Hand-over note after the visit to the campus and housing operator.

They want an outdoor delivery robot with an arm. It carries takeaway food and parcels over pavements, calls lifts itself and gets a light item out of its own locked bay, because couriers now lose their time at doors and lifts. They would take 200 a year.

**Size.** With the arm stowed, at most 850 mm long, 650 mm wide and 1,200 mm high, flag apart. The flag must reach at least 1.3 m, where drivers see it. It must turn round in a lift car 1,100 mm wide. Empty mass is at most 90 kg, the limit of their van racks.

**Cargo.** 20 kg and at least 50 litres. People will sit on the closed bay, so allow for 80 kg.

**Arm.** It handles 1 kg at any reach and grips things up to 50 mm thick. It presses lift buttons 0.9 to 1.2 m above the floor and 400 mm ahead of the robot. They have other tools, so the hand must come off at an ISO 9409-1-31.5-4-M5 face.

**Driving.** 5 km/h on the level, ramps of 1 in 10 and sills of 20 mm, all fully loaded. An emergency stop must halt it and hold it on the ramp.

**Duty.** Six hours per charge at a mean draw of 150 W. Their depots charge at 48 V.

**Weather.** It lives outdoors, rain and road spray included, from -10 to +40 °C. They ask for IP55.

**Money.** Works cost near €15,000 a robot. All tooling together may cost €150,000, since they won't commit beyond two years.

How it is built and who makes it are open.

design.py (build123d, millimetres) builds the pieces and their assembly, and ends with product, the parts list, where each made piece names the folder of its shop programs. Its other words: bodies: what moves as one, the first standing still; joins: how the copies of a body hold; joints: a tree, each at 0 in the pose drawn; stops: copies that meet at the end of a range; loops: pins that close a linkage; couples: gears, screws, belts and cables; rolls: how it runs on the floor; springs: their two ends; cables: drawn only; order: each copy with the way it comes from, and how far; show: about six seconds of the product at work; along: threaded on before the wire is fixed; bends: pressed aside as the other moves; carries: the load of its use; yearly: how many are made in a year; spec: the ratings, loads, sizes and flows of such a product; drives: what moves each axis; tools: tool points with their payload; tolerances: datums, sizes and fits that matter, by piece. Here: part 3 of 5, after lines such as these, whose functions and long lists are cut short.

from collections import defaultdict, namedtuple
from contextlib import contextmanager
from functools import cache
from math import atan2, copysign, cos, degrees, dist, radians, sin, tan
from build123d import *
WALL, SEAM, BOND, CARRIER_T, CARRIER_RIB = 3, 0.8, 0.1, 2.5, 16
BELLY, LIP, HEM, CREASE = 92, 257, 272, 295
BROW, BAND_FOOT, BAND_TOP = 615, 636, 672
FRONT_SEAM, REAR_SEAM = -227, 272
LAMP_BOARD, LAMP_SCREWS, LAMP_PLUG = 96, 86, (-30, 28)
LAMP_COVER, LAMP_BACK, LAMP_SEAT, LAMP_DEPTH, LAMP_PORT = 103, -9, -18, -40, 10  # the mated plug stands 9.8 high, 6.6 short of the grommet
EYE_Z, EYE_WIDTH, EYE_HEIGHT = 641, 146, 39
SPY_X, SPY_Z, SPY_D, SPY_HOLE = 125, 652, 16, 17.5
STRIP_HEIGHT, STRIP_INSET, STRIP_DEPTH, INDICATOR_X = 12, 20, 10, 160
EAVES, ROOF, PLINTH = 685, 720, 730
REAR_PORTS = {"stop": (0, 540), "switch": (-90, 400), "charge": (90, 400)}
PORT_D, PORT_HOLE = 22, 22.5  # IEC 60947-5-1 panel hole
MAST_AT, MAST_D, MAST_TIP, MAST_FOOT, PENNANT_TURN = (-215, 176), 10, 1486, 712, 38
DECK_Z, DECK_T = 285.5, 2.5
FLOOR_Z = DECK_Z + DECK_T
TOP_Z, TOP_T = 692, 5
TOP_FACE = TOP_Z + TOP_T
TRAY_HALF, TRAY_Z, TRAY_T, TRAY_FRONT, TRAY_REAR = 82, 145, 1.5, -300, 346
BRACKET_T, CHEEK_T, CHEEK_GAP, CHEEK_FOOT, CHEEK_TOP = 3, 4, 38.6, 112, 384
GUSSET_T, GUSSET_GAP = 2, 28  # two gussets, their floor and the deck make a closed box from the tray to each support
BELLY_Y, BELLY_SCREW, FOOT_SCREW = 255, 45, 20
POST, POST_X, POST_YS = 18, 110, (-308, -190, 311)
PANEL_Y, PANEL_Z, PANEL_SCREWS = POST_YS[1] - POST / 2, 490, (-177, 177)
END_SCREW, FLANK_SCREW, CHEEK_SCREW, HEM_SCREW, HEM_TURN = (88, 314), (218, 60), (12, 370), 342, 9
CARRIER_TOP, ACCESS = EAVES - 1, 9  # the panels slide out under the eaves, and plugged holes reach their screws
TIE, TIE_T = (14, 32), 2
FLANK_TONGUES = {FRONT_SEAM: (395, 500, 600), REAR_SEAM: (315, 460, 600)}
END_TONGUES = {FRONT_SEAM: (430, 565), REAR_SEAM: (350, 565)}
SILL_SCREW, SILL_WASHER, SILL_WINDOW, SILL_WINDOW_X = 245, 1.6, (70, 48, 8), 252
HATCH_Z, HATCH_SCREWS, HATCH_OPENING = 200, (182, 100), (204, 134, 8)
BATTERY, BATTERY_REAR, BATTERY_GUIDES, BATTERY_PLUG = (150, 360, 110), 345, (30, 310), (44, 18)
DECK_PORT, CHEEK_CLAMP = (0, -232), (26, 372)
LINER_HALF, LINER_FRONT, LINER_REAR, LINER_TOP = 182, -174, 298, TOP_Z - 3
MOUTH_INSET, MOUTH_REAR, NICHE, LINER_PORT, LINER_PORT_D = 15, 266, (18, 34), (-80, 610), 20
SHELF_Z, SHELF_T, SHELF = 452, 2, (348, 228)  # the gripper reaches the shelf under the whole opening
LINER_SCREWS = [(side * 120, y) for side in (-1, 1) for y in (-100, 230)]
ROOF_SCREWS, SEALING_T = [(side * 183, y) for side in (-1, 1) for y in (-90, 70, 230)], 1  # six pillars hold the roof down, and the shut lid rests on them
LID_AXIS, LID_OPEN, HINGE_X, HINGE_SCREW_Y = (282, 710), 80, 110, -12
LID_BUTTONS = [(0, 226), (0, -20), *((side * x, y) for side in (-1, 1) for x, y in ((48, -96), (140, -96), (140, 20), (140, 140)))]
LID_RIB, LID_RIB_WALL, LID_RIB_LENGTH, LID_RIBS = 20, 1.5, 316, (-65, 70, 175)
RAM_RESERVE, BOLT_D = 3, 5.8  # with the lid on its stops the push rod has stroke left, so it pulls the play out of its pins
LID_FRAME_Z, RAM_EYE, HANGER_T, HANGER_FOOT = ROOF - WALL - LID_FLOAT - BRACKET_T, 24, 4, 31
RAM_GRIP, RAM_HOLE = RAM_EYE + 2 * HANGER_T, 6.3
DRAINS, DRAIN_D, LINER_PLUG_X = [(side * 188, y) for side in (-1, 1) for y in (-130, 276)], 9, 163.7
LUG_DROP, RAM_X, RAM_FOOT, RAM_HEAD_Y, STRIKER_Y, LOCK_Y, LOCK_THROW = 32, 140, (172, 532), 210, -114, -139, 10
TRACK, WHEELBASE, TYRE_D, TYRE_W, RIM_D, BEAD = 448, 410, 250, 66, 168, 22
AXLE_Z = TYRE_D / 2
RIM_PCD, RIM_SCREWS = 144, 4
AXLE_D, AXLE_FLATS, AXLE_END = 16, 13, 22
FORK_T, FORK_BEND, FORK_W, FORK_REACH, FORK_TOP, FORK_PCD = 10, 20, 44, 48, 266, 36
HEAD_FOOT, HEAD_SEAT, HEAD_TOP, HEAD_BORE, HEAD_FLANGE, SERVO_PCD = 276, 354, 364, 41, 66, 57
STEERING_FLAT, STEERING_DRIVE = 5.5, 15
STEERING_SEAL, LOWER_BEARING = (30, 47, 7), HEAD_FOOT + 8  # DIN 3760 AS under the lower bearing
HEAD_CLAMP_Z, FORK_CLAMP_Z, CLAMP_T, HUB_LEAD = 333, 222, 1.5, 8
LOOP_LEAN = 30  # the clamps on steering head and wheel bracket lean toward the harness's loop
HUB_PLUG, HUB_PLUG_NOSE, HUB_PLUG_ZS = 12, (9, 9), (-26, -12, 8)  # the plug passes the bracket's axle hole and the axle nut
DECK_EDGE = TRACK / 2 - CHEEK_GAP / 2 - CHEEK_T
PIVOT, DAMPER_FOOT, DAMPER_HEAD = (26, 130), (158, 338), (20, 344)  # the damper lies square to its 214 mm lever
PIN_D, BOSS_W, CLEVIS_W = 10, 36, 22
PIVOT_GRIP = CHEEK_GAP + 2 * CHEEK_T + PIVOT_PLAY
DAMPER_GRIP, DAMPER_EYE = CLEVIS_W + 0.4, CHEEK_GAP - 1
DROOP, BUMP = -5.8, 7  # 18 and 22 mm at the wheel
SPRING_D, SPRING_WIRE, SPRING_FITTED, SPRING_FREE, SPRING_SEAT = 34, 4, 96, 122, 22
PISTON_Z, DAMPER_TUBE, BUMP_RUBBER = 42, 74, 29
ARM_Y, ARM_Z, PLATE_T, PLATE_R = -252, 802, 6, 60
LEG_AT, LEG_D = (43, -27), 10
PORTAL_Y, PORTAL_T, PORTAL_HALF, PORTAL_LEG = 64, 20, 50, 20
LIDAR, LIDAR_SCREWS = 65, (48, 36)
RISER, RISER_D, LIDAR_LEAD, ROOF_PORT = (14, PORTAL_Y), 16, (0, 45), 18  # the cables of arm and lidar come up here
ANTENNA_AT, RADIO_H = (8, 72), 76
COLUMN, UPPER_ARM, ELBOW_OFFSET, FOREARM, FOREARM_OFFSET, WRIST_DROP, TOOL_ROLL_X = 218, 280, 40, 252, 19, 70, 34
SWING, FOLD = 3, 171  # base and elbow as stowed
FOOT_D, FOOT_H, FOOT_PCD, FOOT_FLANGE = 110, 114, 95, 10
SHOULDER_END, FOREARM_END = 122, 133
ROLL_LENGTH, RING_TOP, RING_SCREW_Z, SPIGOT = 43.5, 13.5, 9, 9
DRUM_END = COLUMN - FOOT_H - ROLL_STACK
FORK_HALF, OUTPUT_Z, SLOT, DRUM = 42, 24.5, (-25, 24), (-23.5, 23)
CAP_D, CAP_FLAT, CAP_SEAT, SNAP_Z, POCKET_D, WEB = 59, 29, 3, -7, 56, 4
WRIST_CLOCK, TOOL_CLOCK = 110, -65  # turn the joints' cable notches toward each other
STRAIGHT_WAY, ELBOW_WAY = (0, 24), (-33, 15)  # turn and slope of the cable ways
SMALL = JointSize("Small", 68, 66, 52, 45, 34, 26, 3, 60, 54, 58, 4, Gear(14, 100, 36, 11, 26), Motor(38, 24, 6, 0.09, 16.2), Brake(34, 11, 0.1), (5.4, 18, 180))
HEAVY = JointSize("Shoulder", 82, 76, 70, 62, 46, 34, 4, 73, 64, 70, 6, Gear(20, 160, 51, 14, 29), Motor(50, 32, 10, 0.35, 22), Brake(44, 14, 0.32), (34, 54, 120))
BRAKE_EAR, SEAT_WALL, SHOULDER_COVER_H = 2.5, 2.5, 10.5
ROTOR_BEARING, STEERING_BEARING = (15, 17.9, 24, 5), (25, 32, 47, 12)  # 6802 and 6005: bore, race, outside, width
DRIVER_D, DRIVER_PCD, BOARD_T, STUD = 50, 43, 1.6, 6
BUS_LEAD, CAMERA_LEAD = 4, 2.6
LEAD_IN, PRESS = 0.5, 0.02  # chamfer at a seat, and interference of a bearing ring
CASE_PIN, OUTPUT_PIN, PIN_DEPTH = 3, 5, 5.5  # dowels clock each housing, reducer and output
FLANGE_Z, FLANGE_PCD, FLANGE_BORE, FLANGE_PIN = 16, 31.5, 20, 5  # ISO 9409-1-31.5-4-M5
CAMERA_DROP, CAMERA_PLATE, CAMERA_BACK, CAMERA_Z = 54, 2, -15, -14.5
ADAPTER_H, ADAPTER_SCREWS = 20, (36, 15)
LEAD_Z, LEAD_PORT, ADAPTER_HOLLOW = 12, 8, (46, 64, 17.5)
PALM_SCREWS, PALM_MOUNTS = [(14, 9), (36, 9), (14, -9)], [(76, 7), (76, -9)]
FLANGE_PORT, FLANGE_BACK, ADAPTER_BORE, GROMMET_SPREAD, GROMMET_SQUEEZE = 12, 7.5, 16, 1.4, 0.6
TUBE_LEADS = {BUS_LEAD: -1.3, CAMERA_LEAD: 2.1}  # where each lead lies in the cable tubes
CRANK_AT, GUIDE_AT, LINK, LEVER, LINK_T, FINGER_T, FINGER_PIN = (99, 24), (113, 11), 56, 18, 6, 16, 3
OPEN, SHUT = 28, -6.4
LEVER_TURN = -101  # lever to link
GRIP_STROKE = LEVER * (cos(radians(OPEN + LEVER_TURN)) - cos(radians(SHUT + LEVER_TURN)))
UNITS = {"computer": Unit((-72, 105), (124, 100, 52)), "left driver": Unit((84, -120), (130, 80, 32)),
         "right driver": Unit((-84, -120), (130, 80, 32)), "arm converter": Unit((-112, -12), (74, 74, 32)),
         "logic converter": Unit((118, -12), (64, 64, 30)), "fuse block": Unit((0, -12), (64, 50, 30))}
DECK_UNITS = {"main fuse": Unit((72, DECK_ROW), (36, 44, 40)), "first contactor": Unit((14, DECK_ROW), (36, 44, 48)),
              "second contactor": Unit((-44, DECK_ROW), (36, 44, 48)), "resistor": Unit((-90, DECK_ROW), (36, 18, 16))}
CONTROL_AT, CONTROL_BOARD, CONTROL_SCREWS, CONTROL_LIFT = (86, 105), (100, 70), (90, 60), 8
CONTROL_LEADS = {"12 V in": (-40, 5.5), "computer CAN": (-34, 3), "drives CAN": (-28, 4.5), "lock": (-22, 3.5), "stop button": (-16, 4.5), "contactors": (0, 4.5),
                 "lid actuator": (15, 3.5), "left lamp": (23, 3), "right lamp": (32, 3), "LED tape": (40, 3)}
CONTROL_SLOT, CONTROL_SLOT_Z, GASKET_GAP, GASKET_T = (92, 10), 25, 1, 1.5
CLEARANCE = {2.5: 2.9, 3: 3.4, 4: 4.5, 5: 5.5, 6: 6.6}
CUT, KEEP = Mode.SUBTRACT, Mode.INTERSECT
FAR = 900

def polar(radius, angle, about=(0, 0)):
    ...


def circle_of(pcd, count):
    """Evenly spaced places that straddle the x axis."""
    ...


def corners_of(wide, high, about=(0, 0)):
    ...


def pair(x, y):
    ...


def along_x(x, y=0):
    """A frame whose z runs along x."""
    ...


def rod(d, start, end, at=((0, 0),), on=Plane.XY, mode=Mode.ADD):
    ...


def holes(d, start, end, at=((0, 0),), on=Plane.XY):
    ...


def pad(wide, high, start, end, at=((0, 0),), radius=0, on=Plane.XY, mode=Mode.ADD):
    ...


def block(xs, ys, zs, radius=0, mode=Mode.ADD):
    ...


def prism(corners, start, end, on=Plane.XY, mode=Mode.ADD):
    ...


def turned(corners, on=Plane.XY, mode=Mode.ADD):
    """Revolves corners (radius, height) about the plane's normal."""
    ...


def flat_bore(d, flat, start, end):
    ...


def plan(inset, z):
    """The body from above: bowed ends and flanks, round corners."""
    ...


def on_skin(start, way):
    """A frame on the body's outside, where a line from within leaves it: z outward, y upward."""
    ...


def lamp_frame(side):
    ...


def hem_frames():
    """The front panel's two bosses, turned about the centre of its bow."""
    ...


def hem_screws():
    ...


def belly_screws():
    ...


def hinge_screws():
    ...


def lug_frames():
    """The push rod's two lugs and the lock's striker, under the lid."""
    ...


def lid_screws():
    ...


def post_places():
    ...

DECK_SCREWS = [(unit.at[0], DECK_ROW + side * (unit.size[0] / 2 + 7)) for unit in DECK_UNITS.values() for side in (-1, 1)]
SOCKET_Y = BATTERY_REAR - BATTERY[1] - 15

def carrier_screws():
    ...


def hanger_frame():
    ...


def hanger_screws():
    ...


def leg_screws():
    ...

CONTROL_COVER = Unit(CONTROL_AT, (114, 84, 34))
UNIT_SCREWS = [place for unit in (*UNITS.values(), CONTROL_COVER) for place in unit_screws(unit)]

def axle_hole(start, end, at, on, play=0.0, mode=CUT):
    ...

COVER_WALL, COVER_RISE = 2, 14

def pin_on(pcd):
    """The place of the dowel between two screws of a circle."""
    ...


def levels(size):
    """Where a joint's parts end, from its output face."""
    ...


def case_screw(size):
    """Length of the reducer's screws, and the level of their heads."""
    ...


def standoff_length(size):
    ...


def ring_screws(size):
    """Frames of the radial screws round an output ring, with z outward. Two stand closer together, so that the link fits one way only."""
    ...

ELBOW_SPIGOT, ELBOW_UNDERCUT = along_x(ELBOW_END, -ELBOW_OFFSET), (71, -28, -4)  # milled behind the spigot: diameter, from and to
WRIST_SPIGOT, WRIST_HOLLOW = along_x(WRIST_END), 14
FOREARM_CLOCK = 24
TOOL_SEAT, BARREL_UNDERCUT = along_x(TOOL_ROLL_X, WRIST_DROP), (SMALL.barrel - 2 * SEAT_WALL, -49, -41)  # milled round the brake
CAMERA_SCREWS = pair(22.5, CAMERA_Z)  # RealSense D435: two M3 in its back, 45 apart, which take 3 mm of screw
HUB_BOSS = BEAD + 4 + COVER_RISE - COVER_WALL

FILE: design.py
def make_hub_motor_stator():
    inside = FORK_T - FORK_REACH
    with BuildPart() as part:
        turned([(0, 12), (70, 12), (70, -16.8), (8, -16.8), (8, -24.2), (38, -24.2), (38, -34), (15, -34), (15, inside), (0, inside)])
        axle_hole(-FORK_REACH - AXLE_END, inside, (0, 0), Plane((0, 0, 0), (0, 1, 0), (0, 0, 1)), mode=Mode.ADD)
    return part.part


def make_steering_servo():
    pilot, flange = STEERING_BEARING[2] / 2 - 0.05, HEAD_FLANGE / 2
    with BuildPart() as part:
        turned([(12.05, -2), (pilot, -2), (pilot, 0), (flange, 0), (flange, 5), (21, 5), (21, 44), (20, 44), (20, 78), (18, 78), (18, 88), (0, 88), (0, 16.2), (12.05, 16.2)])
        holes(CLEARANCE[4], 0, 5, circle_of(SERVO_PCD, 4))
    return part.part


def make_steering_servo_output():
    with BuildPart() as part:
        rod(24, -0.5, 16)
        flat_bore(14.04, STEERING_FLAT + 0.03, -1, 16)
    return part.part

def make_steering_seal():
    shaft, r, width = STEERING_SEAL[0] / 2, STEERING_SEAL[1] / 2 + 0.05, STEERING_SEAL[2]
    with BuildPart() as part:
        turned([(shaft, 0), (r, 0), (r, width - 1), (r - 0.5, width), (r - 2, width), (r - 2, 2), (shaft + 2.5, 2), (shaft + 2.5, width - 1), (shaft + 1, width - 1),
                (shaft, width - 2), (shaft, width - 2.5), (shaft + 1, 2), (shaft, 0.5)])
    return part.part


def make_pivot_bush():
    with BuildPart() as part:
        turned([(5.01, 1), (9, 1), (9, 0), (6.02, 0), (6.02, -14.5), (5.7, -15), (5.01, -15)])
    return part.part


def swung(place, about, angle):
    return polar(dist(place, about), degrees(atan2(place[1] - about[1], place[0] - about[0])) + angle, about)


DAMPER = dist(DAMPER_FOOT, DAMPER_HEAD)
DAMPER_TRAVEL = [dist(swung(DAMPER_FOOT, PIVOT, angle), DAMPER_HEAD) - DAMPER for angle in (BUMP, DROOP)]
RAM_HEAD = (RAM_HEAD_Y, LID_FRAME_Z - LUG_DROP)
RAM = dist(RAM_HEAD, RAM_FOOT)
RAM_STROKE = dist(swung(RAM_HEAD, LID_AXIS, -LID_OPEN), RAM_FOOT) - RAM


def make_damper_body():
    with BuildPart() as part:
        turned([(0, 4), (7, 4), (11, 16), (18, SPRING_SEAT - 4), (18, SPRING_SEAT), (11, SPRING_SEAT), (11, DAMPER_TUBE), (0, DAMPER_TUBE)])
        rod(18, -DAMPER_EYE / 2, DAMPER_EYE / 2, on=Plane.YZ)
        holes(PIN_D + 0.02, -FAR, FAR, on=Plane.YZ)
        holes(18, PISTON_Z + DAMPER_TRAVEL[0], PISTON_Z + 6 + DAMPER_TRAVEL[1])
        holes(8.06, PISTON_Z, DAMPER_TUBE)
    return part.part


def make_damper_rod():
    seat = SPRING_SEAT + SPRING_FITTED
    with BuildPart() as part:
        turned([(0, PISTON_Z), (8.96, PISTON_Z), (8.96, PISTON_Z + 6), (4, PISTON_Z + 6), (4, seat - 3), (11, seat - 3), (11, seat), (18, seat), (18, seat + 4), (0, seat + 4)])
        prism([(-9.5, seat + 4), (-9.5, DAMPER + 9, 9), (9.5, DAMPER + 9, 9), (9.5, seat + 4)], -CLEVIS_W / 2, CLEVIS_W / 2, Plane.YZ)
        block((-5.4, 5.4), (-20, 20), (DAMPER - 16, FAR), mode=CUT)
        holes(PIN_D + 0.02, -FAR, FAR, [(0, DAMPER)], Plane.YZ)
    return part.part


def make_lid_actuator():
    with BuildPart() as part:
        rod(14, 0.5 - RAM_EYE / 2, RAM_EYE / 2 - 0.5, on=Plane.YZ)
        pad(18, 18, 5, 134, radius=3)
        block((-10, 10), (-30, 10), (5, 70), 4)
        holes(6.04, -FAR, FAR, on=Plane.YZ)
        holes(13, 12 - RAM_RESERVE, 26 + RAM_STROKE)
        holes(9.06, 26, 134)
    return part.part


def make_lid_actuator_rod():
    with BuildPart() as part:
        rod(12.9, 12, 26)
        rod(9, 26, RAM)
        rod(12, 0.5 - RAM_EYE / 2, RAM_EYE / 2 - 0.5, [(0, RAM)], Plane.YZ)
        holes(6.04, -FAR, FAR, [(0, RAM)], Plane.YZ)
    return part.part


HINGE_FOOT = TOP_FACE + WALL - LID_AXIS[1]


def make_hinge_base():
    with BuildPart() as part:
        prism([(-18, HINGE_FOOT), (-1.5, HINGE_FOOT), (-1.5, 1), (-7, 1), (-7, HINGE_FOOT + 3), (-18, HINGE_FOOT + 3)], -27, 27, Plane.YZ)
        rod(6, -27, 27, on=Plane.YZ)
        block((-12.2, 12.2), (-20, 20), (HINGE_FOOT + 3, 10), mode=CUT)
        rod(3, -13, 13, on=Plane.YZ)
        holes(5, HINGE_FOOT, 0, pair(20, HINGE_SCREW_Y))
    return part.part


def make_hinge_leaf():
    with BuildPart() as part:
        prism([(-17, -3), (3, -3, 2.9), (3, 3, 2.9), (-17, 3)], -12, 12, Plane.YZ)
        holes(3.06, -13, 13, on=Plane.YZ)
        holes(3, -3, 3, pair(5.5, HINGE_SCREW_Y))
    return part.part


LOCK_TOP = TOP_Z - RAM_HEAD[1]


def make_lid_lock():
    with BuildPart() as part:
        pad(44, 34, -LOCK_TOP, LOCK_TOP, radius=3)
        holes(10, -10, LOCK_THROW + 2, on=Plane.XZ)
        holes(BOLT_D + 0.1, -20, 0, on=Plane.XZ)
        holes(4, 1, LOCK_TOP, pair(15, 0))
    return part.part


def make_lock_bolt():
    with BuildPart() as part:
        turned([(0, 2), (4.95, 2), (4.95, -10), (BOLT_D / 2, -10), (BOLT_D / 2, -28), (0.9, -33), (0, -33)], Plane.XZ)
    return part.part


def make_battery():
    wide, long, high = BATTERY
    with BuildPart() as part:
        pad(wide, high, 0, long, [(0, high / 2)], 6, Plane.XZ)
        chamfer(part.faces().sort_by(Axis.Y)[0].edges(), 4)
        pad(90, 26, 0, 22, [(0, 70)], 13, Plane.XZ, CUT)
        pad(BATTERY_PLUG[0] + 2, BATTERY_PLUG[1] + 2, long - 12, long, [(0, 24)], 4, Plane.XZ, CUT)
    return part.part


def make_battery_pad():  # squeezed by a third, it holds the pack on its socket
    with BuildPart() as part:
        pad(130, 44, -6, 0, [(0, -24)], 4)
    return part.part


def clamp_eye(d):
    return d / 2 + 7, d / 2 + CLAMP_T


def cable_clamp(d):
    y, z = clamp_eye(d)
    with BuildPart() as part:
        block((-5, 5), (-5, y), (0, CLAMP_T))
        rod(2 * z - 0.2, -5, 5, [(y, z)], Plane.YZ)
        holes(d, -5, 5, [(y, z)], Plane.YZ)
        holes(CLEARANCE[3], 0, CLAMP_T)
    return part.part


def make_hub_socket():  # ends the harness on the wheel bracket
    (_, mouth, top), (d, depth) = HUB_PLUG_ZS, HUB_PLUG_NOSE
    with BuildPart() as part:
        rod(HUB_PLUG, mouth, top)
        holes(d, mouth, mouth + depth)
    return part.part


def make_hub_plug():  # ends the hub motor's short lead
    (foot, mouth, _), (d, depth) = HUB_PLUG_ZS, HUB_PLUG_NOSE
    with BuildPart() as part:
        rod(HUB_PLUG, foot, mouth)
        rod(d + 2 * PRESS, mouth, mouth + depth - 0.5)
    return part.part


def cover_gasket(wide, high):
    with BuildPart() as part:
        pad(wide, high, 0, GASKET_T, radius=4.5)
        pad(wide - 6, high - 6, 0, GASKET_T, radius=2, mode=CUT)
    return part.part


def make_lead_seal():
    with BuildPart() as part:
        pad(CONTROL_SLOT[0] + 1.4, CONTROL_SLOT[1] + 1.4, -3, 3, radius=3.7)
        for x, d in CONTROL_LEADS.values():
            holes(d, -3, 3, [(x, 0)])
    return part.part


def sealing_grommet(hole, wall, leads, squeeze=0.2):
    """Grips each of its leads, given as (diameter, place)"""
    r = hole / 2
    with BuildPart() as part:
        turned([(0, 1.5), (r + 2, 1.5), (r + 2, 0), (r + squeeze, 0), (r + squeeze, -wall), (r + squeeze + 0.5, -wall - 0.3), (r - 0.5, -wall - 2), (0, -wall - 2)])
        for d, at in leads:
            holes(d, -wall - 2, 1.5, [at])
    return part.part


def make_flange_grommet():  # shuts the arm's cable way, whatever tool is on
    return sealing_grommet(FLANGE_PORT, FLANGE_Z - 4 - FLANGE_BACK, [(d, (0, -y * GROMMET_SPREAD)) for d, y in TUBE_LEADS.items()], GROMMET_SQUEEZE)


def make_adapter_grommet():  # keeps the rain that enters the palm from the camera's socket and the flange
    r, bore = ADAPTER_BORE / 2 + GROMMET_SQUEEZE, BUS_LEAD / 2
    with BuildPart() as part:
        turned([(bore, 0), (r + 0.4, 0), (r, -0.4), (r, -3), (r - 0.9, -3.8), (bore, -3.8)])
    return part.part


def make_hatch_seal():  # round the hatch's edge, against the underbody
    wide, high, corner = HATCH_OPENING
    with BuildPart() as part:
        pad(wide + 0.8, high + 0.8, 0, 10, radius=corner + 0.4)
        pad(wide - 4, high - 4, 0, 10, radius=corner - 2, mode=CUT)
    return part.part


def make_blanking_plug():
    r = ACCESS / 2
    with BuildPart() as part:
        turned([(0, 1.2), (r + 1, 1.2), (r + 1.7, 0), (r + 0.2, 0), (r + 0.2, -WALL), (r + 0.7, -WALL - 0.3), (r - 0.5, -WALL - 2), (3, -WALL - 2), (3, 0), (0, 0)])
    return part.part


def make_grommet():
    with BuildPart() as part:
        turned([(12, -1.5), (16, -1.5), (16, 0), (15, 0), (15, DECK_T), (18, DECK_T), (18, DECK_T + 2), (12, DECK_T + 2)])
    return part.part


def make_roof_grommet():
    r = ROOF_PORT / 2
    with BuildPart() as part:
        turned([(r - 2, -1.5), (r + 0.3, -1.5), (r + 0.8, 0), (r, 0), (r, TOP_T), (r + 2, TOP_T), (r + 2, TOP_T + 1.5), (r - 2, TOP_T + 1.5)])
    return part.part


def make_cable_bush():
    r = RISER_D / 2
    with BuildPart() as part:
        turned([(r - 1.3, 1.5), (r + 0.5, 1.5), (r + 0.5, 0), (r + 0.2, 0), (r + 0.2, -19), (r - 0.3, -20), (r - 1.3, -20)])
    return part.part


def make_battery_socket():
    with BuildPart() as part:
        pad(80, 30, 0, 44, radius=3)
        pad(*BATTERY_PLUG, -27, 0, [(0, 24)], 3, Plane.XZ)
        holes(4, 0, 10, pair(30, 0))
    return part.part


def boxed(unit, fins=0):
    """A sealed unit with two fixing ears"""
    wide, high, deep = unit.size
    with BuildPart() as part:
        pad(wide, high, 0, deep, radius=3)
        pad(wide + 26, 16, 0, 5, radius=3)
        if fins:
            pad(5, high, deep - 6, deep, [((k - (fins - 1) / 2) * 9, 0) for k in range(fins)], mode=CUT)
        holes(CLEARANCE[4], 0, 5, pair(wide / 2 + 7, 0))
    return part.part


def panel_fitting(head, depth):
    with BuildPart() as part:
        turned([(0, -depth), (10, -depth), (10, -13), (PORT_D / 2, -12), (PORT_D / 2, 0), (14.5, 0), *head])
    return part.part


def make_emergency_stop_button():
    return panel_fitting([(14.5, 8), (9, 8), (9, 14), (20, 14), (20, 26, 8), (0, 26)], 30)


def make_key_switch():
    return panel_fitting([(14.5, 5), (12, 8), (0, 8)], 28)


def make_charge_socket():
    return panel_fitting([(14.5, 3), (12, 3), (12, 13, 2), (0, 13)], 24)


def make_speaker():
    with BuildPart() as part:
        turned([(0, 0), (17, 0), (17, -3), (13, -4), (13, -7), (20, -7), (20, -18), (0, -18)])
    return part.part


def make_fisheye_camera():
    with BuildPart() as part:
        turned([(0, -15), (SPY_D / 2, -15), (SPY_D / 2, BOND), (10, BOND), (10, 1.5), (6.5, 1.5), (6, 0.5), (3, 2), (0, 2.3)])
    return part.part


def make_depth_camera():
    with BuildPart() as part:
        pad(EYE_WIDTH, EYE_HEIGHT, 0, 39, radius=EYE_HEIGHT / 2)
        pad(2 * END_SCREW[0] + 12, 24, -3, 0, radius=3)
        pad(EYE_WIDTH - 14, EYE_HEIGHT - 10, 36, 39, radius=(EYE_HEIGHT - 10) / 2, mode=CUT)
        holes(10, 35, 36, [(-34, 0), (-10, 0), (40, 0)])
        holes(4.8, -3, 0, pair(END_SCREW[0], 0))
    return part.part


def make_wrist_camera():
    with BuildPart() as part:
        pad(90, 25, CAMERA_BACK, CAMERA_BACK + 24.2, [(0, CAMERA_Z)], 12.5, Plane.YZ)
        holes(3, CAMERA_BACK, CAMERA_BACK + 4, CAMERA_SCREWS, Plane.YZ)
    return part.part


def make_wrist_camera_window():
    with BuildPart() as part:
        pad(87, 22, 24.2, 25, [(0, CAMERA_Z)], 11, Plane.YZ.offset(CAMERA_BACK))
        holes(8, 24.6, 25, [(y, CAMERA_Z) for y in (-32, -17, 4, 32)], Plane.YZ.offset(CAMERA_BACK))
    return part.part


def make_lidar():
    with BuildPart() as part:
        pad(LIDAR, LIDAR, 0, 34, radius=8)
        turned([(0, 34), (28, 34), (25, 42), (20, 47), (0, 47)])
        holes(3, 0, 7, corners_of(*LIDAR_SCREWS))
    return part.part


def make_lidar_window():
    with BuildPart() as part:
        Sphere(19)
        split(bisect_by=Plane.XY.offset(6))
    return part.part


def make_radio():
    with BuildPart() as part:
        block((-20, 20), (68, 84), (34, RADIO_H - 2))
        holes(6, RADIO_H - 9, RADIO_H, [ANTENNA_AT])
    return part.part


def make_antenna():
    with BuildPart() as part:
        turned([(0, -7), (3, -7), (3, 0), (4.5, 0), (4, 22), (2.2, 36, 1.5), (0, 36)])
    return part.part


def led_tape(xs, ys):
    with BuildPart() as part:
        extrude(plan(STRIP_INSET + STRIP_DEPTH + 0.05, 2), 8)
        extrude(plan(STRIP_INSET + STRIP_DEPTH + 1.5, 2), 8, mode=CUT)
        block(xs, ys, (0, STRIP_HEIGHT), mode=KEEP)
    return part.part


CROSSHEAD_X = polar(LEVER, OPEN + LEVER_TURN, CRANK_AT)[0]


def make_gripper_servo():
    with BuildPart() as part:
        block((9, 47), (-28.95, 28.95), (-15, 14))
        pad(20, 20, 47, 78, radius=4, on=Plane.YZ)
        holes(12, 62 - GRIP_STROKE, 72, on=Plane.YZ)
        holes(7.06, 72, 78, on=Plane.YZ)
        for side in (-1, 1):
            holes(3, side * 22, side * 30, PALM_SCREWS, Plane.XZ)
    return part.part


def make_gripper_servo_rod():
    with BuildPart() as part:
        turned([(0, 62), (5.95, 62), (5.95, 72), (3.5, 72), (3.5, CROSSHEAD_X - 12), (2, CROSSHEAD_X - 12), (2, CROSSHEAD_X - 4), (0, CROSSHEAD_X - 4)], Plane.YZ)
    return part.part


# ---------------------------------------------------------------- where each copy goes, in the order of assembly

places, bodies, joins, order = defaultdict(list), defaultdict(list), [], []
joints, drives, couples, loops, stops, springs, bends, wheels, cables = [], [], [], [], [], [], [], [], []
benches = [order]
HERE, FLIP = Location(), Rot(180, 0, 0)
UP, DOWN, LEFT, RIGHT, REAR, FRONT = (0, 0, 1), (0, 0, -1), (1, 0, 0), (-1, 0, 0), (0, 1, 0), (0, -1, 0)


def spot(frame, at=(0, 0, 0)):
    return [round(v, 4) for v in (frame * Pos(*at)).position]


def heading(frame, way=UP):
    return [round(v, 6) for v in (frame * Pos(*way)).position - frame.position]


def copy_of(piece, at, body="frame"):
    places[piece].append(at)
    bodies[body].append(f"{piece}-{len(places[piece])}")
    return bodies[body][-1]


def step(names, frame, way, travel):
    """way: a direction in the frame, or a list of moves."""
    how = {"path": [heading(frame, move) for move in way]} if isinstance(way, list) else {"from": heading(frame, way), "travel": travel}
    benches[-1].append({"put": names, **(how if benches[-1] else {})})


def fit(piece, at=HERE, body="frame", way=UP, travel=120, **joined):
    name = copy_of(piece, at, body)
    step([name], at, way, travel)
    for kind, others in joined.items():
        joins.extend([name, other, kind] for other in ([others] if isinstance(others, str) else others))
    return name


def fit_unit(at, parts, way=UP, travel=120):
    names = [copy_of(piece, at, body) for piece, body in parts]
    step(names, at, way, travel)
    return names


def fasten(piece, frame, spots=((0, 0),), body="frame", under=False, travel=60):
    turn = FLIP if under else HERE
    names = [copy_of(piece, frame * Pos(*at) * turn, body) for at in spots]
    step(names, frame * turn, UP, travel)
    return names


def clinch(d, sheet, frame, spots, under=False):
    joins.extend([name, sheet, "press"] for name in fasten(f"Clinch nut M{d}", frame, spots, under=under, travel=25))


@contextmanager
def aside(name, frame=HERE, way=UP, travel=200):
    """What is built inside goes in as one."""
    benches.append([])
    yield
    order.insert(sum("group" in each for each in order), {"group": name, "steps": benches.pop()})
    step(["@" + name], frame, way, travel)


def joint(name, on, moves, frame, axis=UP, span=None, kind="hinge", **more):
    joints.append({"name": name, "type": kind, "on": on, "moves": moves, "at": spot(frame), "axis": heading(frame, axis), **({"range": span} if span else {}), **more})


def drive(name, by, rated, peak, speed, brake=False):
    drives.append({"joint": name, "by": by, "rated": rated, "peak": peak, "speed": speed, "brake": brake})


def level(z):
    return Pos(0, 0, z)


def strut(start, end):
    """A frame in the y-z plane at start, whose z points to end."""
    return Pos(0, *start) * Rot(degrees(atan2(start[0] - end[0], end[1] - start[1])), 0, 0)


def pinned(pin, clip_name, frame, grip, body="frame", ways=(UP, RIGHT), washer=None):
    name = fit(pin, frame, body, ways[0], 70)
    if washer:
        fit(washer, frame * level(-grip), body, DOWN, 12)
    fit(clip_name, frame * level(-grip - 0.05) * FLIP, body, ways[1], 20)
    return name


def weld_frame():
    deck = fit("Deck", level(DECK_Z))
    clinch(5, deck, level(DECK_Z), LINER_SCREWS, True)
    clinch(4, deck, level(DECK_Z), DECK_SCREWS, True)
    guides = [fit("Battery guide", Pos(0, y) * Rot(0, 0, turn) * Rot(90, 0, 0), way=FRONT, weld=deck) for y in BATTERY_GUIDES for turn in (0, 180)]
    tray = fit("Battery tray", level(TRAY_Z), way=DOWN, travel=160, weld=[deck, *guides])
    hatch = Pos(0, TRAY_REAR + BRACKET_T, HATCH_Z) * Rot(90, 0, 0)
    clinch(5, fit("Hatch frame", hatch, way=DOWN, weld=[tray, deck]), hatch * level(BRACKET_T), corners_of(*HATCH_SCREWS))
    for turn in (HERE, Rot(0, 0, 180)):
        bracket = fit("Belly bracket", turn * Pos(0, BELLY_Y, BELLY + WALL) * Rot(0, 0, 90), way=DOWN, weld=tray)
        clinch(5, bracket, turn * level(BELLY + WALL + BRACKET_T), belly_screws()[2:4])
        box = []
        for side in (0, 180):
            foot = turn * Pos(belly_screws()[0][0], 0, BELLY + WALL) * Rot(0, 0, 90 + side) * Pos(-GUSSET_GAP / 2, 0)
            box.append(fit("Gusset", foot, way=DOWN, travel=220, weld=[tray, deck]))
            clinch(5, box[-1], foot * level(GUSSET_T), [(-FOOT_SCREW, 0)])
        box.append(fit("Gusset floor", turn * Pos(TRAY_HALF, 0, CHEEK_FOOT) * Rot(0, 0, 180), way=DOWN, weld=[tray, *box]))
        middle = turn * Pos(TRACK / 2, 0)
        inner = fit("Support cheek", middle * Rot(90, -90, 0) * level(CHEEK_GAP / 2), way=DOWN, weld=[*box, deck])
        web = fit("Support web", middle * Rot(90, 0, 0) * level(-CHEEK_T / 2), way=LEFT, weld=inner)
        fit("Support cheek", middle * Rot(90, 90, 0) * level(CHEEK_GAP / 2), weld=web)


CORNERS = {"front left": (1, -1), "front right": (-1, -1), "rear left": (1, 1), "rear right": (-1, 1)}


def hub_frame(side, end):
    """On the ground under a wheel, with x outward."""
    return Pos(side * TRACK / 2, end * WHEELBASE / 2) * Rot(0, 0, 90 - 90 * side)


def lead_clamps(side, end):
    """The harness is held on the steering head, and its socket on the wheel bracket. It is laid in each clamp as that is screwed shut."""
    return [hub_frame(side, end) * Pos(-x, 0, z) * Rot(0, -90, 0) * Rot(0, 0, 90 - (90 + lean) * side * end)
            for x, z, lean in ((HEAD_FLANGE / 2, HEAD_CLAMP_Z, LOOP_LEAN), (FORK_REACH, FORK_CLAMP_Z, -LOOP_LEAN))]


def cheek_clamp(side):
    return Rot(0, 0, 90 - 90 * side) * Pos(DECK_EDGE, 0) * Rot(90, -90, 0) * Pos(*CHEEK_CLAMP)


def hub_plug_frame(side, end):
    return lead_clamps(side, end)[1] * Pos(0, *clamp_eye(HUB_PLUG)) * Rot(0, 90 * side * end, 0)


def fit_clamp(frame, body="frame", piece="Cable clamp"):
    name = fit(piece, frame, body, travel=30)
    fit("Button screw M3x6", frame * level(CLAMP_T), body, travel=30)
    return name


def build_corner(name, side, end):
    arm, fork, tube, piston = (f"{name} {part}" for part in ("swing arm", "fork", "damper", "damper rod"))
    at, hub = Pos(side * TRACK / 2, 0) * Rot(0, 0, 90 - 90 * end), hub_frame(side, end)
    with aside(f"{name} corner", travel=400):
        casting = fit("Swing arm", at, arm)
        for turn in (90, -90):
            fit("Pivot bush", at * Pos(0, *PIVOT) * Rot(0, turn, 0) * level(BOSS_W / 2), arm, press=casting)
        for z, way in ((LOWER_BEARING, DOWN), (HEAD_SEAT - STEERING_BEARING[3], UP)):
            rings = fit_unit(hub * level(z), [("Steering bearing inner ring", fork), ("Steering bearing outer ring", arm)], way)
            joins.append([rings[1], casting, "press"])
        fit("Steering seal", hub * level(HEAD_FOOT), arm, DOWN, press=casting)
        fit("Steering shaft", hub * level(FORK_TOP), fork, DOWN)
        fit("Steering lock nut", hub * level(HEAD_SEAT), fork)
        servo = fit_unit(hub * level(HEAD_TOP), [("Steering servo", arm), ("Steering servo output", fork)])
        fasten("Cap screw M4x12", hub * level(HEAD_TOP + 5), circle_of(SERVO_PCD, 4), arm, travel=110)
        fit("Wheel bracket", hub * Pos(-FORK_REACH, 0, FORK_TOP) * Rot(0, 180, 0), fork)
        fasten("Countersunk screw M5x16", hub * level(FORK_TOP - FORK_T), circle_of(FORK_PCD, 4), fork, under=True)
        upper, lower = lead_clamps(side, end)
        fit_clamp(upper, arm)
        fit("Hub socket", hub_plug_frame(side, end), fork, DOWN, 30, clamp=fit_clamp(lower, fork, "Socket clamp"))
    lean = at * strut(DAMPER_HEAD, DAMPER_FOOT)
    with aside(f"{name} coil-over"):
        damper = fit_unit(lean, [("Damper body", tube), ("Damper rod", piston)])
        spring = copy_of("Suspension spring", lean * level(SPRING_SEAT), tube)
        rubber = copy_of("Bump rubber", lean * level(SPRING_SEAT + SPRING_FITTED - 3 - BUMP_RUBBER), piston)
        benches[-1][-1]["put"] = damper + [spring, rubber]
    bends.append([rubber, damper[0]])
    outward = Rot(0, 90 * side * end, 0) * Rot(0, 0, -90)
    for where in (PIVOT, DAMPER_HEAD):
        pinned("Pivot pin", "E-clip 8", at * Pos(0, *where) * outward * level(CHEEK_GAP / 2 + CHEEK_T), PIVOT_GRIP, washer="Pin wave washer")
    pinned("Damper pin", "E-clip 8", at * Pos(0, *DAMPER_FOOT) * outward * level(CLEVIS_W / 2), DAMPER_GRIP, piston)
    joint(f"{name} suspension", "frame", arm, at * Pos(0, *PIVOT), LEFT, [DROOP, BUMP])
    joint(f"{name} damper eye", "frame", tube, lean, LEFT)
    joint(f"{name} damper", tube, piston, lean, UP, DAMPER_TRAVEL, "slide")
    joint(f"{name} steering", arm, fork, hub * level(HEAD_SEAT), UP, [-100, 100])  # the servo keeps these limits
    loops.append({"between": [piston, arm], "at": spot(at, (0, *DAMPER_FOOT)), "axis": LEFT})
    stops.extend({"joint": f"{name} suspension", "at": angle, "between": damper} for angle in (DROOP, BUMP))
    springs.append({"copy": spring, "from": [tube, spot(lean, (0, 0, SPRING_SEAT))], "to": [piston, spot(lean, (0, 0, SPRING_SEAT + SPRING_FITTED))]})
    drive(f"{name} steering", servo, 12, 24, 120)


def build_wheel(name, side, end):
    wheel, fork, at = f"{name} wheel", f"{name} fork", hub_frame(side, end) * level(AXLE_Z) * along_x(0)
    with aside(wheel, at):
        motor = fit_unit(at, [("Hub motor stator", fork), ("Hub motor rotor", wheel)])
        wheels.append([wheel, fit("Tyre", at, wheel, press=motor[1])])  # stretched on, then clamped by the rim ring
        fit("Rim ring", at * level(BEAD), wheel)
        fasten("Countersunk screw M4x10", at * level(BEAD + 4), circle_of(RIM_PCD, RIM_SCREWS), wheel)
        fit("Wheel cover", at * level(BEAD + 4), wheel)
        fit("Centre cap", at * level(HUB_BOSS + COVER_WALL), wheel)
    fit("Axle nut", at * level(-FORK_REACH) * FLIP, fork, [(0, 0, AXLE_END + 4), (120, 0, 0)])
    fit("Hub plug", hub_plug_frame(side, end), fork, DOWN, 20, press=f"Hub socket-{len(wheels)}")
    joint(wheel, fork, wheel, at, (0, 0, side))
    drive(wheel, motor, 6, 20, 780, True)


PANEL = Pos(0, PANEL_Y - BRACKET_T, PANEL_Z) * Rot(90, 0, 0)  # the electronics plate's face


def build_upper_frame():
    fasten("Post", level(FLOOR_Z), post_places()[2:], travel=220)
    fasten("Button screw M6x16", level(DECK_Z), post_places()[2:], under=True)
    with aside("electronics", way=UP, travel=420):
        plate = fit("Electronics plate", PANEL * level(-BRACKET_T))
        clinch(4, plate, PANEL * level(-BRACKET_T), UNIT_SCREWS, True)
        for key, piece in (("computer", "Computer"), ("left driver", "Wheel motor driver"), ("right driver", "Wheel motor driver"),
                           ("arm converter", "Converter 24 V"), ("logic converter", "Converter 12 V"), ("fuse block", "Fuse block")):
            fit(piece, PANEL * Pos(*UNITS[key].at))
        board = PANEL * Pos(*CONTROL_AT)
        fasten("Standoff M3x8", board, corners_of(*CONTROL_SCREWS))
        fit("Control board", board * level(CONTROL_LIFT))
        fasten("Button screw M3x6", board * level(CONTROL_LIFT + BOARD_T), corners_of(*CONTROL_SCREWS))
        fit("Control gasket", board, glue=plate)
        cover = fit("Control cover", board)
        fit("Lead seal", board * Pos(0, -CONTROL_COVER.size[1] / 2, CONTROL_SLOT_Z) * Rot(90, 0, 0), travel=15, press=cover)
        fasten("Button screw M4x10", PANEL * level(5), UNIT_SCREWS)
    fasten("Button screw M4x12", PANEL, [at for z in PANEL_SCREWS for at in pair(POST_X, z)])
    fasten("Post", level(FLOOR_Z), post_places()[:2], travel=420)
    fasten("Button screw M6x16", level(DECK_Z), post_places()[:2], under=True)
    fit("Grommet", Pos(*DECK_PORT, DECK_Z))
    for unit, piece in zip(DECK_UNITS.values(), ("Main fuse", "Contactor", "Contactor", "Precharge resistor")):
        fit(piece, Pos(*unit.at, FLOOR_Z) * Rot(0, 0, 90))
    fasten("Button screw M4x10", level(FLOOR_Z + 5), DECK_SCREWS)
    for side in (1, -1):
        fit_clamp(cheek_clamp(side))
    fit("Battery socket", Pos(0, SOCKET_Y, TRAY_Z + TRAY_T), way=FRONT, travel=400)
    fasten("Button screw M4x10", level(TRAY_Z), pair(30, SOCKET_Y), under=True)


EYE = Pos(0, -END_SCREW[1], EYE_Z) * Rot(90, 0, 0)
SPIES = [on_skin((SPY_X, 0, EYE_Z), FRONT), *(on_skin((0, 0, SPY_Z), way) for way in (REAR, LEFT, RIGHT))]
PORTS = {name: on_skin((x, 0, z), REAR) for name, (x, z) in REAR_PORTS.items()}
SPEAKER = on_skin((0, 0, 350), FRONT) * level(-WALL - 0.2)
LINER_GROMMET = Pos(LINER_HALF - 0.8, *LINER_PORT) * Rot(0, 90, 0)


def build_tubs():
    fit("Underbody", way=DOWN, travel=220)
    fasten("Washer M5", level(BELLY), belly_screws(), under=True)
    fasten("Button screw M5x10", level(BELLY - 1), belly_screws(), under=True)
    liner = fit("Cargo liner", travel=430)
    fit("Liner grommet", LINER_GROMMET, press=liner)
    fasten("Washer M5", level(FLOOR_Z + WALL), LINER_SCREWS)
    fasten("Button screw M5x10", level(FLOOR_Z + WALL + 1), LINER_SCREWS)


STRIPS = level(BAND_TOP + 1.5 * BOND)


def tie(way, y, z, to, turn=0):
    fit("Seam tie", on_skin((0, y, z), way) * Rot(0, 0, turn) * level(-WALL - BOND - TIE_T), way=DOWN, glue=to)


def tongues(way, seam, heights, toward, panel):
    """Tongues on a panel's edge; toward: the sign of y in which they point."""
    for z in heights:
        fit("Seam tongue", on_skin((0, seam, z), way) * Rot(0, 0, 90 - 90 * toward * way[0]) * level(-2 * WALL - BOND), way=DOWN, glue=panel)


def finish_end(turn, panel, band, seam):
    """Ties, tongues for the side panels, and the lights of the front or rear."""
    for frame in hem_frames():
        fit("Hem carrier", turn * frame, way=REAR, glue=panel)
    for way in (LEFT, RIGHT):
        tie(way, seam + copysign(11, seam), BAND_FOOT, [panel, band])
        tongues(way, seam + copysign(SEAM, seam), END_TONGUES[seam], -copysign(1, seam), panel)
    at = turn * STRIPS
    strips = [fit("End light strip", at, glue=band), fit("Indicator lens", at, glue=band),
              fit("Indicator lens", at * level(STRIP_HEIGHT) * Rot(0, 180, 0), way=DOWN, glue=band)]
    fit("End LED tape", at, glue=strips)

def build_shell():
    about = Rot(0, 0, 180)
    for turn, piece, spy, way in ((HERE, "Left panel", SPIES[2], LEFT), (about, "Right panel", SPIES[3], RIGHT)):
        with aside(piece.lower(), turn, LEFT):
            panel = fit(piece)
            fit("Flank boss", turn, way=RIGHT, glue=panel)
            fit("Sill boss", turn, way=RIGHT, glue=panel)
            for seam in (FRONT_SEAM, REAR_SEAM):
                tongues(way, seam, FLANK_TONGUES[seam], copysign(1, seam), panel)
            band = fit("Side band", turn, way=LEFT, glue=fit("Flank carrier", turn, way=RIGHT, glue=panel))
            fit("Fisheye camera", spy, glue=band)
            for end in (-1, 1):
                tie(way, end * (FRONT_SEAM + 11), BAND_FOOT, [panel, band])
            fit("Side LED tape", turn * STRIPS, glue=fit("Side light strip", turn * STRIPS, glue=band))
        fit("Tapping screw 4.2x16", turn * Pos(TRACK / 2 + CHEEK_GAP / 2, *CHEEK_SCREW) * Rot(0, -90, 0), way=[(0, 0, 130), (340, 0, 0)])
        fit("Blanking plug", turn * Pos(LINER_PLUG_X, *CHEEK_SCREW) * Rot(0, -90, 0), way=[(0, 0, 60), (340, 0, 0)], press="Cargo liner-1")
    fasten("Sill washer", level(BELLY), pair(SILL_SCREW, 0), under=True)
    fasten("Tapping screw 4.2x16", level(BELLY - SILL_WASHER), pair(SILL_SCREW, 0), under=True)
    with aside("front", way=FRONT):
        panel = fit("Front panel")
        tape = fit("Window seal", way=REAR, glue=panel)
        housings = []
        for side, piece in ((1, "Left lamp housing"), (-1, "Right lamp housing")):
            with aside(piece.lower(), lamp_frame(side), DOWN):
                housings.append(fit(piece))
                fit("Lamp lens", lamp_frame(side), glue=housings[-1])
                fit("Lamp gasket", lamp_frame(side) * level(LAMP_BACK) * FLIP, glue=housings[-1])
                fit("Lamp board", lamp_frame(side) * level(LAMP_SEAT - BOARD_T), way=DOWN)
                cover = fit("Lamp cover", lamp_frame(side), way=DOWN)
                fasten("Tapping screw 2.9x13", lamp_frame(side) * level(LAMP_SEAT - BOARD_T - 3), corners_of(LAMP_SCREWS, LAMP_SCREWS), under=True)
                fit("Lamp grommet", lamp_frame(side) * Pos(*LAMP_PLUG, LAMP_DEPTH) * FLIP, press=cover)
            joins.append([housings[-1], panel, "glue"])
        fit("Face window", way=FRONT, glue=[tape, *housings])
        fit("Speaker", SPEAKER, way=DOWN, glue=panel)
        band = fit("Front band", way=FRONT, travel=160, glue=fit("End carrier", way=REAR, glue=panel))
        fit("Depth camera", EYE, way=DOWN)
        fasten("Tapping screw 4.2x16", EYE * level(-3), pair(END_SCREW[0], 0), under=True)
        fit("Fisheye camera", SPIES[0], glue=band)
        finish_end(HERE, panel, band, FRONT_SEAM)
    with aside("rear", way=REAR):
        panel = fit("Rear panel")
        band = fit("Rear band", way=REAR, travel=160, glue=fit("End carrier", about, way=REAR, glue=panel))
        fit("Fisheye camera", SPIES[1], glue=band)
        for port, piece in (("stop", "Emergency stop button"), ("switch", "Key switch"), ("charge", "Charge socket")):
            fit(piece, PORTS[port])
            fit("Panel nut", PORTS[port] * level(-WALL - BOND) * FLIP)
        finish_end(about, panel, band, REAR_SEAM)
    fasten("Tapping screw 4.2x16", level(DECK_Z), hem_screws(), under=True)
    fasten("Tapping screw 4.2x25", level(TOP_FACE), carrier_screws())
    joins.extend([name, "Roof-1", "press"] for name in fasten("Blanking plug", level(ROOF), carrier_screws()))
    fit("Left arch trim", way=LEFT, glue="Underbody-1")
    fit("Right arch trim", way=RIGHT, glue="Underbody-1")


RAM_FRAME = Pos(RAM_X, 0) * strut(RAM_FOOT, RAM_HEAD)
LOCK = Pos(0, LOCK_Y, RAM_HEAD[1])
PEDESTAL = Pos(0, ARM_Y, ARM_Z)


def build_roof():
    foot = Pos(0, ARM_Y, TOP_FACE)
    with aside("top frame"):
        top = fit("Top plate", level(TOP_Z))
        fit("Liner gasket", level(TOP_Z), way=DOWN, glue=top)
        fasten("Roof grommet", foot * level(-TOP_T), [RISER, LIDAR_LEAD])
        fasten("Pedestal leg", foot, pair(*LEG_AT))
        fit("Pedestal portal", foot * Pos(0, PORTAL_Y))
        fasten("Button screw M5x16", foot * level(-TOP_T), leg_screws(), under=True)
        step([copy_of("Lidar", foot), copy_of("Lidar window", foot * level(41))], HERE, UP, 120)
        fasten("Cap screw M3x10", foot * level(-TOP_T), corners_of(*LIDAR_SCREWS), under=True)
        fit("Mast socket", Pos(*MAST_AT, TOP_FACE))
        fasten("Button screw M8x16", level(TOP_Z), [MAST_AT], under=True)
        lock = fit_unit(LOCK, [("Lid lock", "frame"), ("Lock bolt", "lock bolt")], DOWN)
        fit("Push rod hanger", hanger_frame())
        fasten("Countersunk screw M4x10", level(TOP_FACE), hanger_screws() + pair(15, LOCK_Y))
        ram = fit_unit(RAM_FRAME, [("Lid actuator", "lid actuator"), ("Lid actuator rod", "lid actuator rod")], UP, 280)
        pinned("Push rod pin", "E-clip 5", Pos(RAM_X - RAM_GRIP / 2, *RAM_FOOT) * Rot(0, -90, 0), RAM_GRIP + 0.6)
        joins.extend([name, top, "glue"] for name in fasten("Carrier spacer", level(TOP_Z), carrier_screws(), under=True))
    fasten("Button screw M6x16", level(TOP_FACE), post_places())
    roof = fit("Roof", travel=140)
    fasten("Sealing washer", level(TOP_FACE + WALL), ROOF_SCREWS)
    rests = fasten("Lid stop", level(TOP_FACE + WALL + SEALING_T), ROOF_SCREWS)
    for at in DRAINS:
        fit("Drain tube", Pos(*at, TOP_FACE + WALL), travel=460, glue=roof)
    # A bead of sealant closes the roof round this seal, the portal, legs, lidar and mast socket
    with aside("pedestal seal", way=[(0, 0, 20), (0, 60, 0)]):
        seal = fit("Pedestal seal", Pos(0, ARM_Y + PORTAL_Y, PLINTH - WALL), glue=roof)
        fit("Riser grommet", Pos(0, ARM_Y, PLINTH) * Pos(*RISER), press=seal)
    build_shell()
    for end in (1, -1):  # each half is tipped up to pass the opening
        y = (LINER_FRONT + LINER_REAR + end * SHELF[1]) / 2
        fit("Cargo shelf", Pos(0, y, SHELF_Z), way=[(-16, 0, 10), (0, 16 - y, 0), (0, 0, 400)], rests="Cargo liner-1")
        order[-1]["turn"] = {"at": [SHELF[0] / 2, y, SHELF_Z], "axis": REAR, "angle": 25}
    fit("Lid gasket", level(TOP_FACE + WALL), glue=[roof, top])
    fasten("Hinge spacer", level(TOP_FACE), hinge_screws())
    for at in lug_frames()[:2]:
        fit("Lid lug", at, "lid", DOWN)
    pinned("Push rod pin", "E-clip 5", Pos(RAM_X - RAM_GRIP / 2, *RAM_HEAD) * Rot(0, -90, 0) * Rot(0, 0, 90), RAM_GRIP + 0.6, "lid",
           ([(0, 0, 44), (-70, 0, 0), (0, -140, 0)], [(-70, 0, 0), (0, 0, 50), (0, -140, 0)]))
    with aside("lid frame"):
        frame = fit("Lid frame", level(LID_FRAME_Z), "lid")
        for y in LID_RIBS:
            fit("Lid rib", level(LID_FRAME_Z - LID_RIB / 2) * along_x(0, y), "lid", LEFT, glue=frame)
        for side in (-1, 1):
            fit_unit(Pos(side * HINGE_X, *LID_AXIS), [("Hinge base", "frame"), ("Hinge leaf", "lid")], DOWN)
        fit("Lid striker", lug_frames()[2], "lid")
        fasten("Countersunk screw M3x8", level(LID_FRAME_Z + BRACKET_T), lid_screws()[:4], "lid")
        fasten("Countersunk screw M3x6", level(LID_FRAME_Z + BRACKET_T), lid_screws()[8:], "lid")
        fit("Lid foam", level(LID_FRAME_Z + BRACKET_T), "lid", glue=frame)
        buttons = [fit("Lid button", Pos(*at, LID_FRAME_Z), "lid", DOWN) for at in LID_BUTTONS]
    order[-1]["aside"] = {lock[1]: [0, -LOCK_THROW, 0]}
    fasten("Sealing washer", level(TOP_FACE + WALL + 3), hinge_screws())
    fasten("Button screw M4x12", level(TOP_FACE + WALL + 3 + SEALING_T), hinge_screws())
    fasten("Countersunk screw M3x6", level(LID_FRAME_Z + BRACKET_T), lid_screws()[4:8], "lid")
    fit("Lid", body="lid", glue=buttons)
    joint("lock", "frame", "lock bolt", LOCK, FRONT, [0, LOCK_THROW], "slide")
    joint("lid", "frame", "lid", Pos(0, *LID_AXIS), RIGHT, [0, LID_OPEN], after={"lock": LOCK_THROW})
    joint("lid actuator eye", "frame", "lid actuator", RAM_FRAME, LEFT)
    joint("lid actuator", "lid actuator", "lid actuator rod", RAM_FRAME, UP, [0, RAM_STROKE], "slide", after={"lock": LOCK_THROW}, holds_by=ram)
    loops.append({"between": ["lid actuator rod", "lid"], "at": [RAM_X, *RAM_HEAD], "axis": LEFT})
    stops.extend({"joint": name, "at": end, "between": meet} for name, end, meet in (
        ("lock", 0, lock), ("lock", LOCK_THROW, lock), ("lid", 0, [frame, rests[0]]), ("lid", LID_OPEN, ram)))
    drive("lock", lock, 10, 15, 40)
    drive("lid", ram, 11, 16, 20, True)  # its brake is a self-locking screw
    plate = fit("Pedestal plate", PEDESTAL * level(-PLATE_T))
    fasten("Countersunk screw M5x16", PEDESTAL, leg_screws())
    fit("Cable bush", PEDESTAL * Pos(*RISER), press=plate)


def case_pin(frame, at, body, into):
    fit("Dowel 3x8", frame * Pos(*at, -4), body, travel=40, press=into)


def fit_stator(name, size, housing, fixed):
    seat = SEATS[name][0]
    case_pin(seat * level(levels(size).reducer), *pin_on(size.reducer_pcd), fixed, housing)
    return fit(f"{size.name} motor stator", seat, fixed, glue=housing)


def fit_rotor(name, size, stator, fixed, side=UP):
    z, rotor, seat = levels(size), f"{name} rotor", SEATS[name][0]
    with aside(rotor, seat, side, 70):
        shaft = fit("Shoulder rotor shaft" if size is HEAVY else "Rotor shaft", seat, rotor)
        magnets = fit(f"{size.name} motor rotor", seat, rotor, DOWN, glue=shaft)
        for foot, way in ((z.bearing - ROTOR_BEARING[3], DOWN), (z.reducer, UP)):
            rings = fit_unit(seat * level(foot), [("Rotor bearing inner ring", rotor), ("Rotor bearing outer ring", fixed)], way)
            joins.append([rings[0], shaft, "press"])
    joint(rotor, fixed, rotor, seat * level(z.reducer))
    drive(name, [stator, magnets], *size.rating, True)
    return shaft


def fit_reducer(name, size, fixed, moving):
    rotor, (seat, output), (length, heads) = f"{name} rotor", SEATS[name], case_screw(size)
    case, flexspline, wave = (copy_of(f"{size.name} {piece}", at, body) for piece, at, body in (
        ("reducer case", seat, fixed), ("reducer output", output, moving), ("wave generator", seat, rotor)))
    step([case, flexspline, wave], seat, UP, 50)
    fit(f"{size.name} lip seal", seat, fixed, travel=30, press=case)
    fasten(f"Cap screw M3x{length}", seat * level(heads), circle_of(size.reducer_pcd, size.screws), fixed)
    couples.append({"follows": rotor, "drive": name, "ratio": -size.gear.ratio, "between": [wave, flexspline], "unit": True})


def joint_front(name, size, housing, fixed, moving):
    """Motor, rotor shaft and reducer, from the output's side."""
    shaft = fit_rotor(name, size, fit_stator(name, size, housing, fixed), fixed)
    fit_reducer(name, size, fixed, moving)
    return shaft


def joint_rear(name, size, shaft, fixed, moving):
    """Cable tube, brake, encoder rings and driver board."""
    z, rotor, posts, (seat, output) = levels(size), f"{name} rotor", circle_of(DRIVER_PCD, 3), SEATS[name]
    tube = fit("Shoulder cable tube" if size is HEAVY else "Cable tube", output, moving, travel=80)
    fit("Wave washer", seat * level(z.shield), fixed, DOWN, 50)
    # All brakes but the shoulder's slip at 18 N m or less, so 40 N at the hand opens a stopped arm
    fit_unit(seat, [(f"{size.name} brake coil", fixed), (f"{size.name} brake disc", rotor)], DOWN, 50)
    fasten(f"Standoff M2.5x{standoff_length(size):g}", seat * level(z.shield - BRAKE_EAR), posts, fixed, under=True)
    # The optical ring slides to its shoulder on medium-strength retaining compound (Loctite 641); a puller on the shaft's end takes it off
    fit("Motor encoder ring", seat * level(z.driver), rotor, DOWN, 50, glue=shaft)
    # The magnet is bonded likewise on the cable tube; unscrewing the tube strips it off against the shaft's end
    fit("Output encoder ring", output * level(z.driver), moving, DOWN, 50, glue=tube)
    fit("Joint driver board", seat * level(z.driver) * FLIP, fixed, travel=50)
    fasten("Button screw M2.5x6", seat * level(z.driver - BOARD_T), posts, fixed, under=True)


def output_screws(size, output, body, link):
    fit("Dowel 5x12", output * Pos(*pin_on(size.output_pcd)[0], -OUTPUT_PIN), body, travel=40, press=link)  # stands proud, to be pulled
    fasten(f"Cap screw M{size.output_screw}x10", output * level(WEB), circle_of(size.output_pcd, size.screws), body)


def fit_ring(name, size, housing, fixed, moving):
    seat, output = SEATS[name]
    fit(f"{size.name} face seal", seat, fixed, travel=40, glue=housing)
    output_screws(size, output, moving, fit(f"{size.name} output ring", output, moving, travel=40))


def screw_ring(size, output, body):
    for frame in ring_screws(size):
        fit("Countersunk screw M3x12", output * frame, body, travel=25)


def roll_joint(name, size, link, fixed, moving, span, after):
    seat = SEATS[name][0]
    case_pin(seat * level(-ROLL_LENGTH), *pin_on(size.flange_pcd), fixed, link)
    with aside(f"{name} joint", seat, travel=40):
        housing = fit(f"{size.name} roll housing", seat, fixed)
        joint_rear(name, size, joint_front(name, size, housing, fixed, moving), fixed, moving)
    fasten("Cap screw M3x30", seat * level(-20), circle_of(size.flange_pcd, size.screws), fixed)
    fit_ring(name, size, housing, fixed, moving)
    joint(name, fixed, moving, seat, UP, span, after=after)


def close_fork(name, size, fork_frame, fork, shaft, fixed, moving):
    joint_rear(name, size, shaft, fixed, moving)
    output_screws(size, SEATS[name][1], moving, fork)
    for side in (HERE, FLIP):
        face = fork_frame * Rot(0, 0, ELBOW_WAY[0] if fork_frame is ELBOW else 0) * side * level(FORK_HALF)
        fit("Cap gasket", face * level(-CAP_SEAT), moving, travel=20)
        fit("Shoulder cover" if size is HEAVY and side is FLIP else "Joint cap", face, moving, travel=20, snap=fork)


def fit_drum(piece, at, body):
    drum = fit(piece, at, body)
    fit("Drum seal", at * level(DRUM[0]), body, DOWN, glue=drum)
    return drum


BASE = PEDESTAL * level(FOOT_H + ROLL_LENGTH)
SHOULDER = PEDESTAL * Rot(0, 0, SWING) * level(COLUMN) * Rot(90, 0, 0)
SHOULDER_DRUM = SHOULDER * Rot(0, 0, -90)
ARM_ROLL = SHOULDER * along_x(SHOULDER_END + ROLL_LENGTH)
ELBOW = PEDESTAL * Rot(0, 0, SWING) * Pos(UPPER_ARM, ELBOW_OFFSET, COLUMN) * Rot(0, 180, 0)
ELBOW_DRUM = ELBOW * Rot(0, 0, 180 - FOLD)
FOREARM_ROLL = ELBOW_DRUM * along_x(FOREARM_END + ROLL_LENGTH, FOREARM_OFFSET)
WRIST = ELBOW_DRUM * Pos(FOREARM, FOREARM_OFFSET) * Rot(0, 0, 180) * Rot(90, 0, 0)
TOOL = WRIST * TOOL_SEAT
HAND = WRIST * Pos(TOOL_ROLL_X + FLANGE_Z + CAMERA_PLATE + ADAPTER_H, WRIST_DROP) * Rot(90, 0, 0)
CAMERA = HAND * Pos(-ADAPTER_H, 0, -CAMERA_DROP)
CAMERA_SOCKET = TOOL * Pos(0, SMALL.barrel / 2, FLANGE_Z + CAMERA_PLATE + LEAD_Z) * Rot(-90, 0, 0)
# Each joint: the frame of its motor's seat, and that of its output
SEATS = {"base": (BASE, SHOULDER_DRUM * along_x(DRUM_END + RING_TOP) * FLIP),
         "shoulder": (SHOULDER_DRUM * level(OUTPUT_Z), SHOULDER * level(OUTPUT_Z)),
         "arm roll": (ARM_ROLL, ELBOW * ELBOW_SPIGOT * level(RING_TOP) * FLIP),
         "elbow": (ELBOW_DRUM * level(OUTPUT_Z) * Rot(0, 0, FOREARM_CLOCK), ELBOW * level(OUTPUT_Z)),
         "forearm roll": (FOREARM_ROLL, WRIST * WRIST_SPIGOT * level(RING_TOP) * FLIP),
         "wrist pitch": (WRIST * level(OUTPUT_Z) * Rot(0, 0, WRIST_CLOCK), WRIST * level(OUTPUT_Z)),
         "tool roll": (TOOL * Rot(0, 0, TOOL_CLOCK), TOOL)}
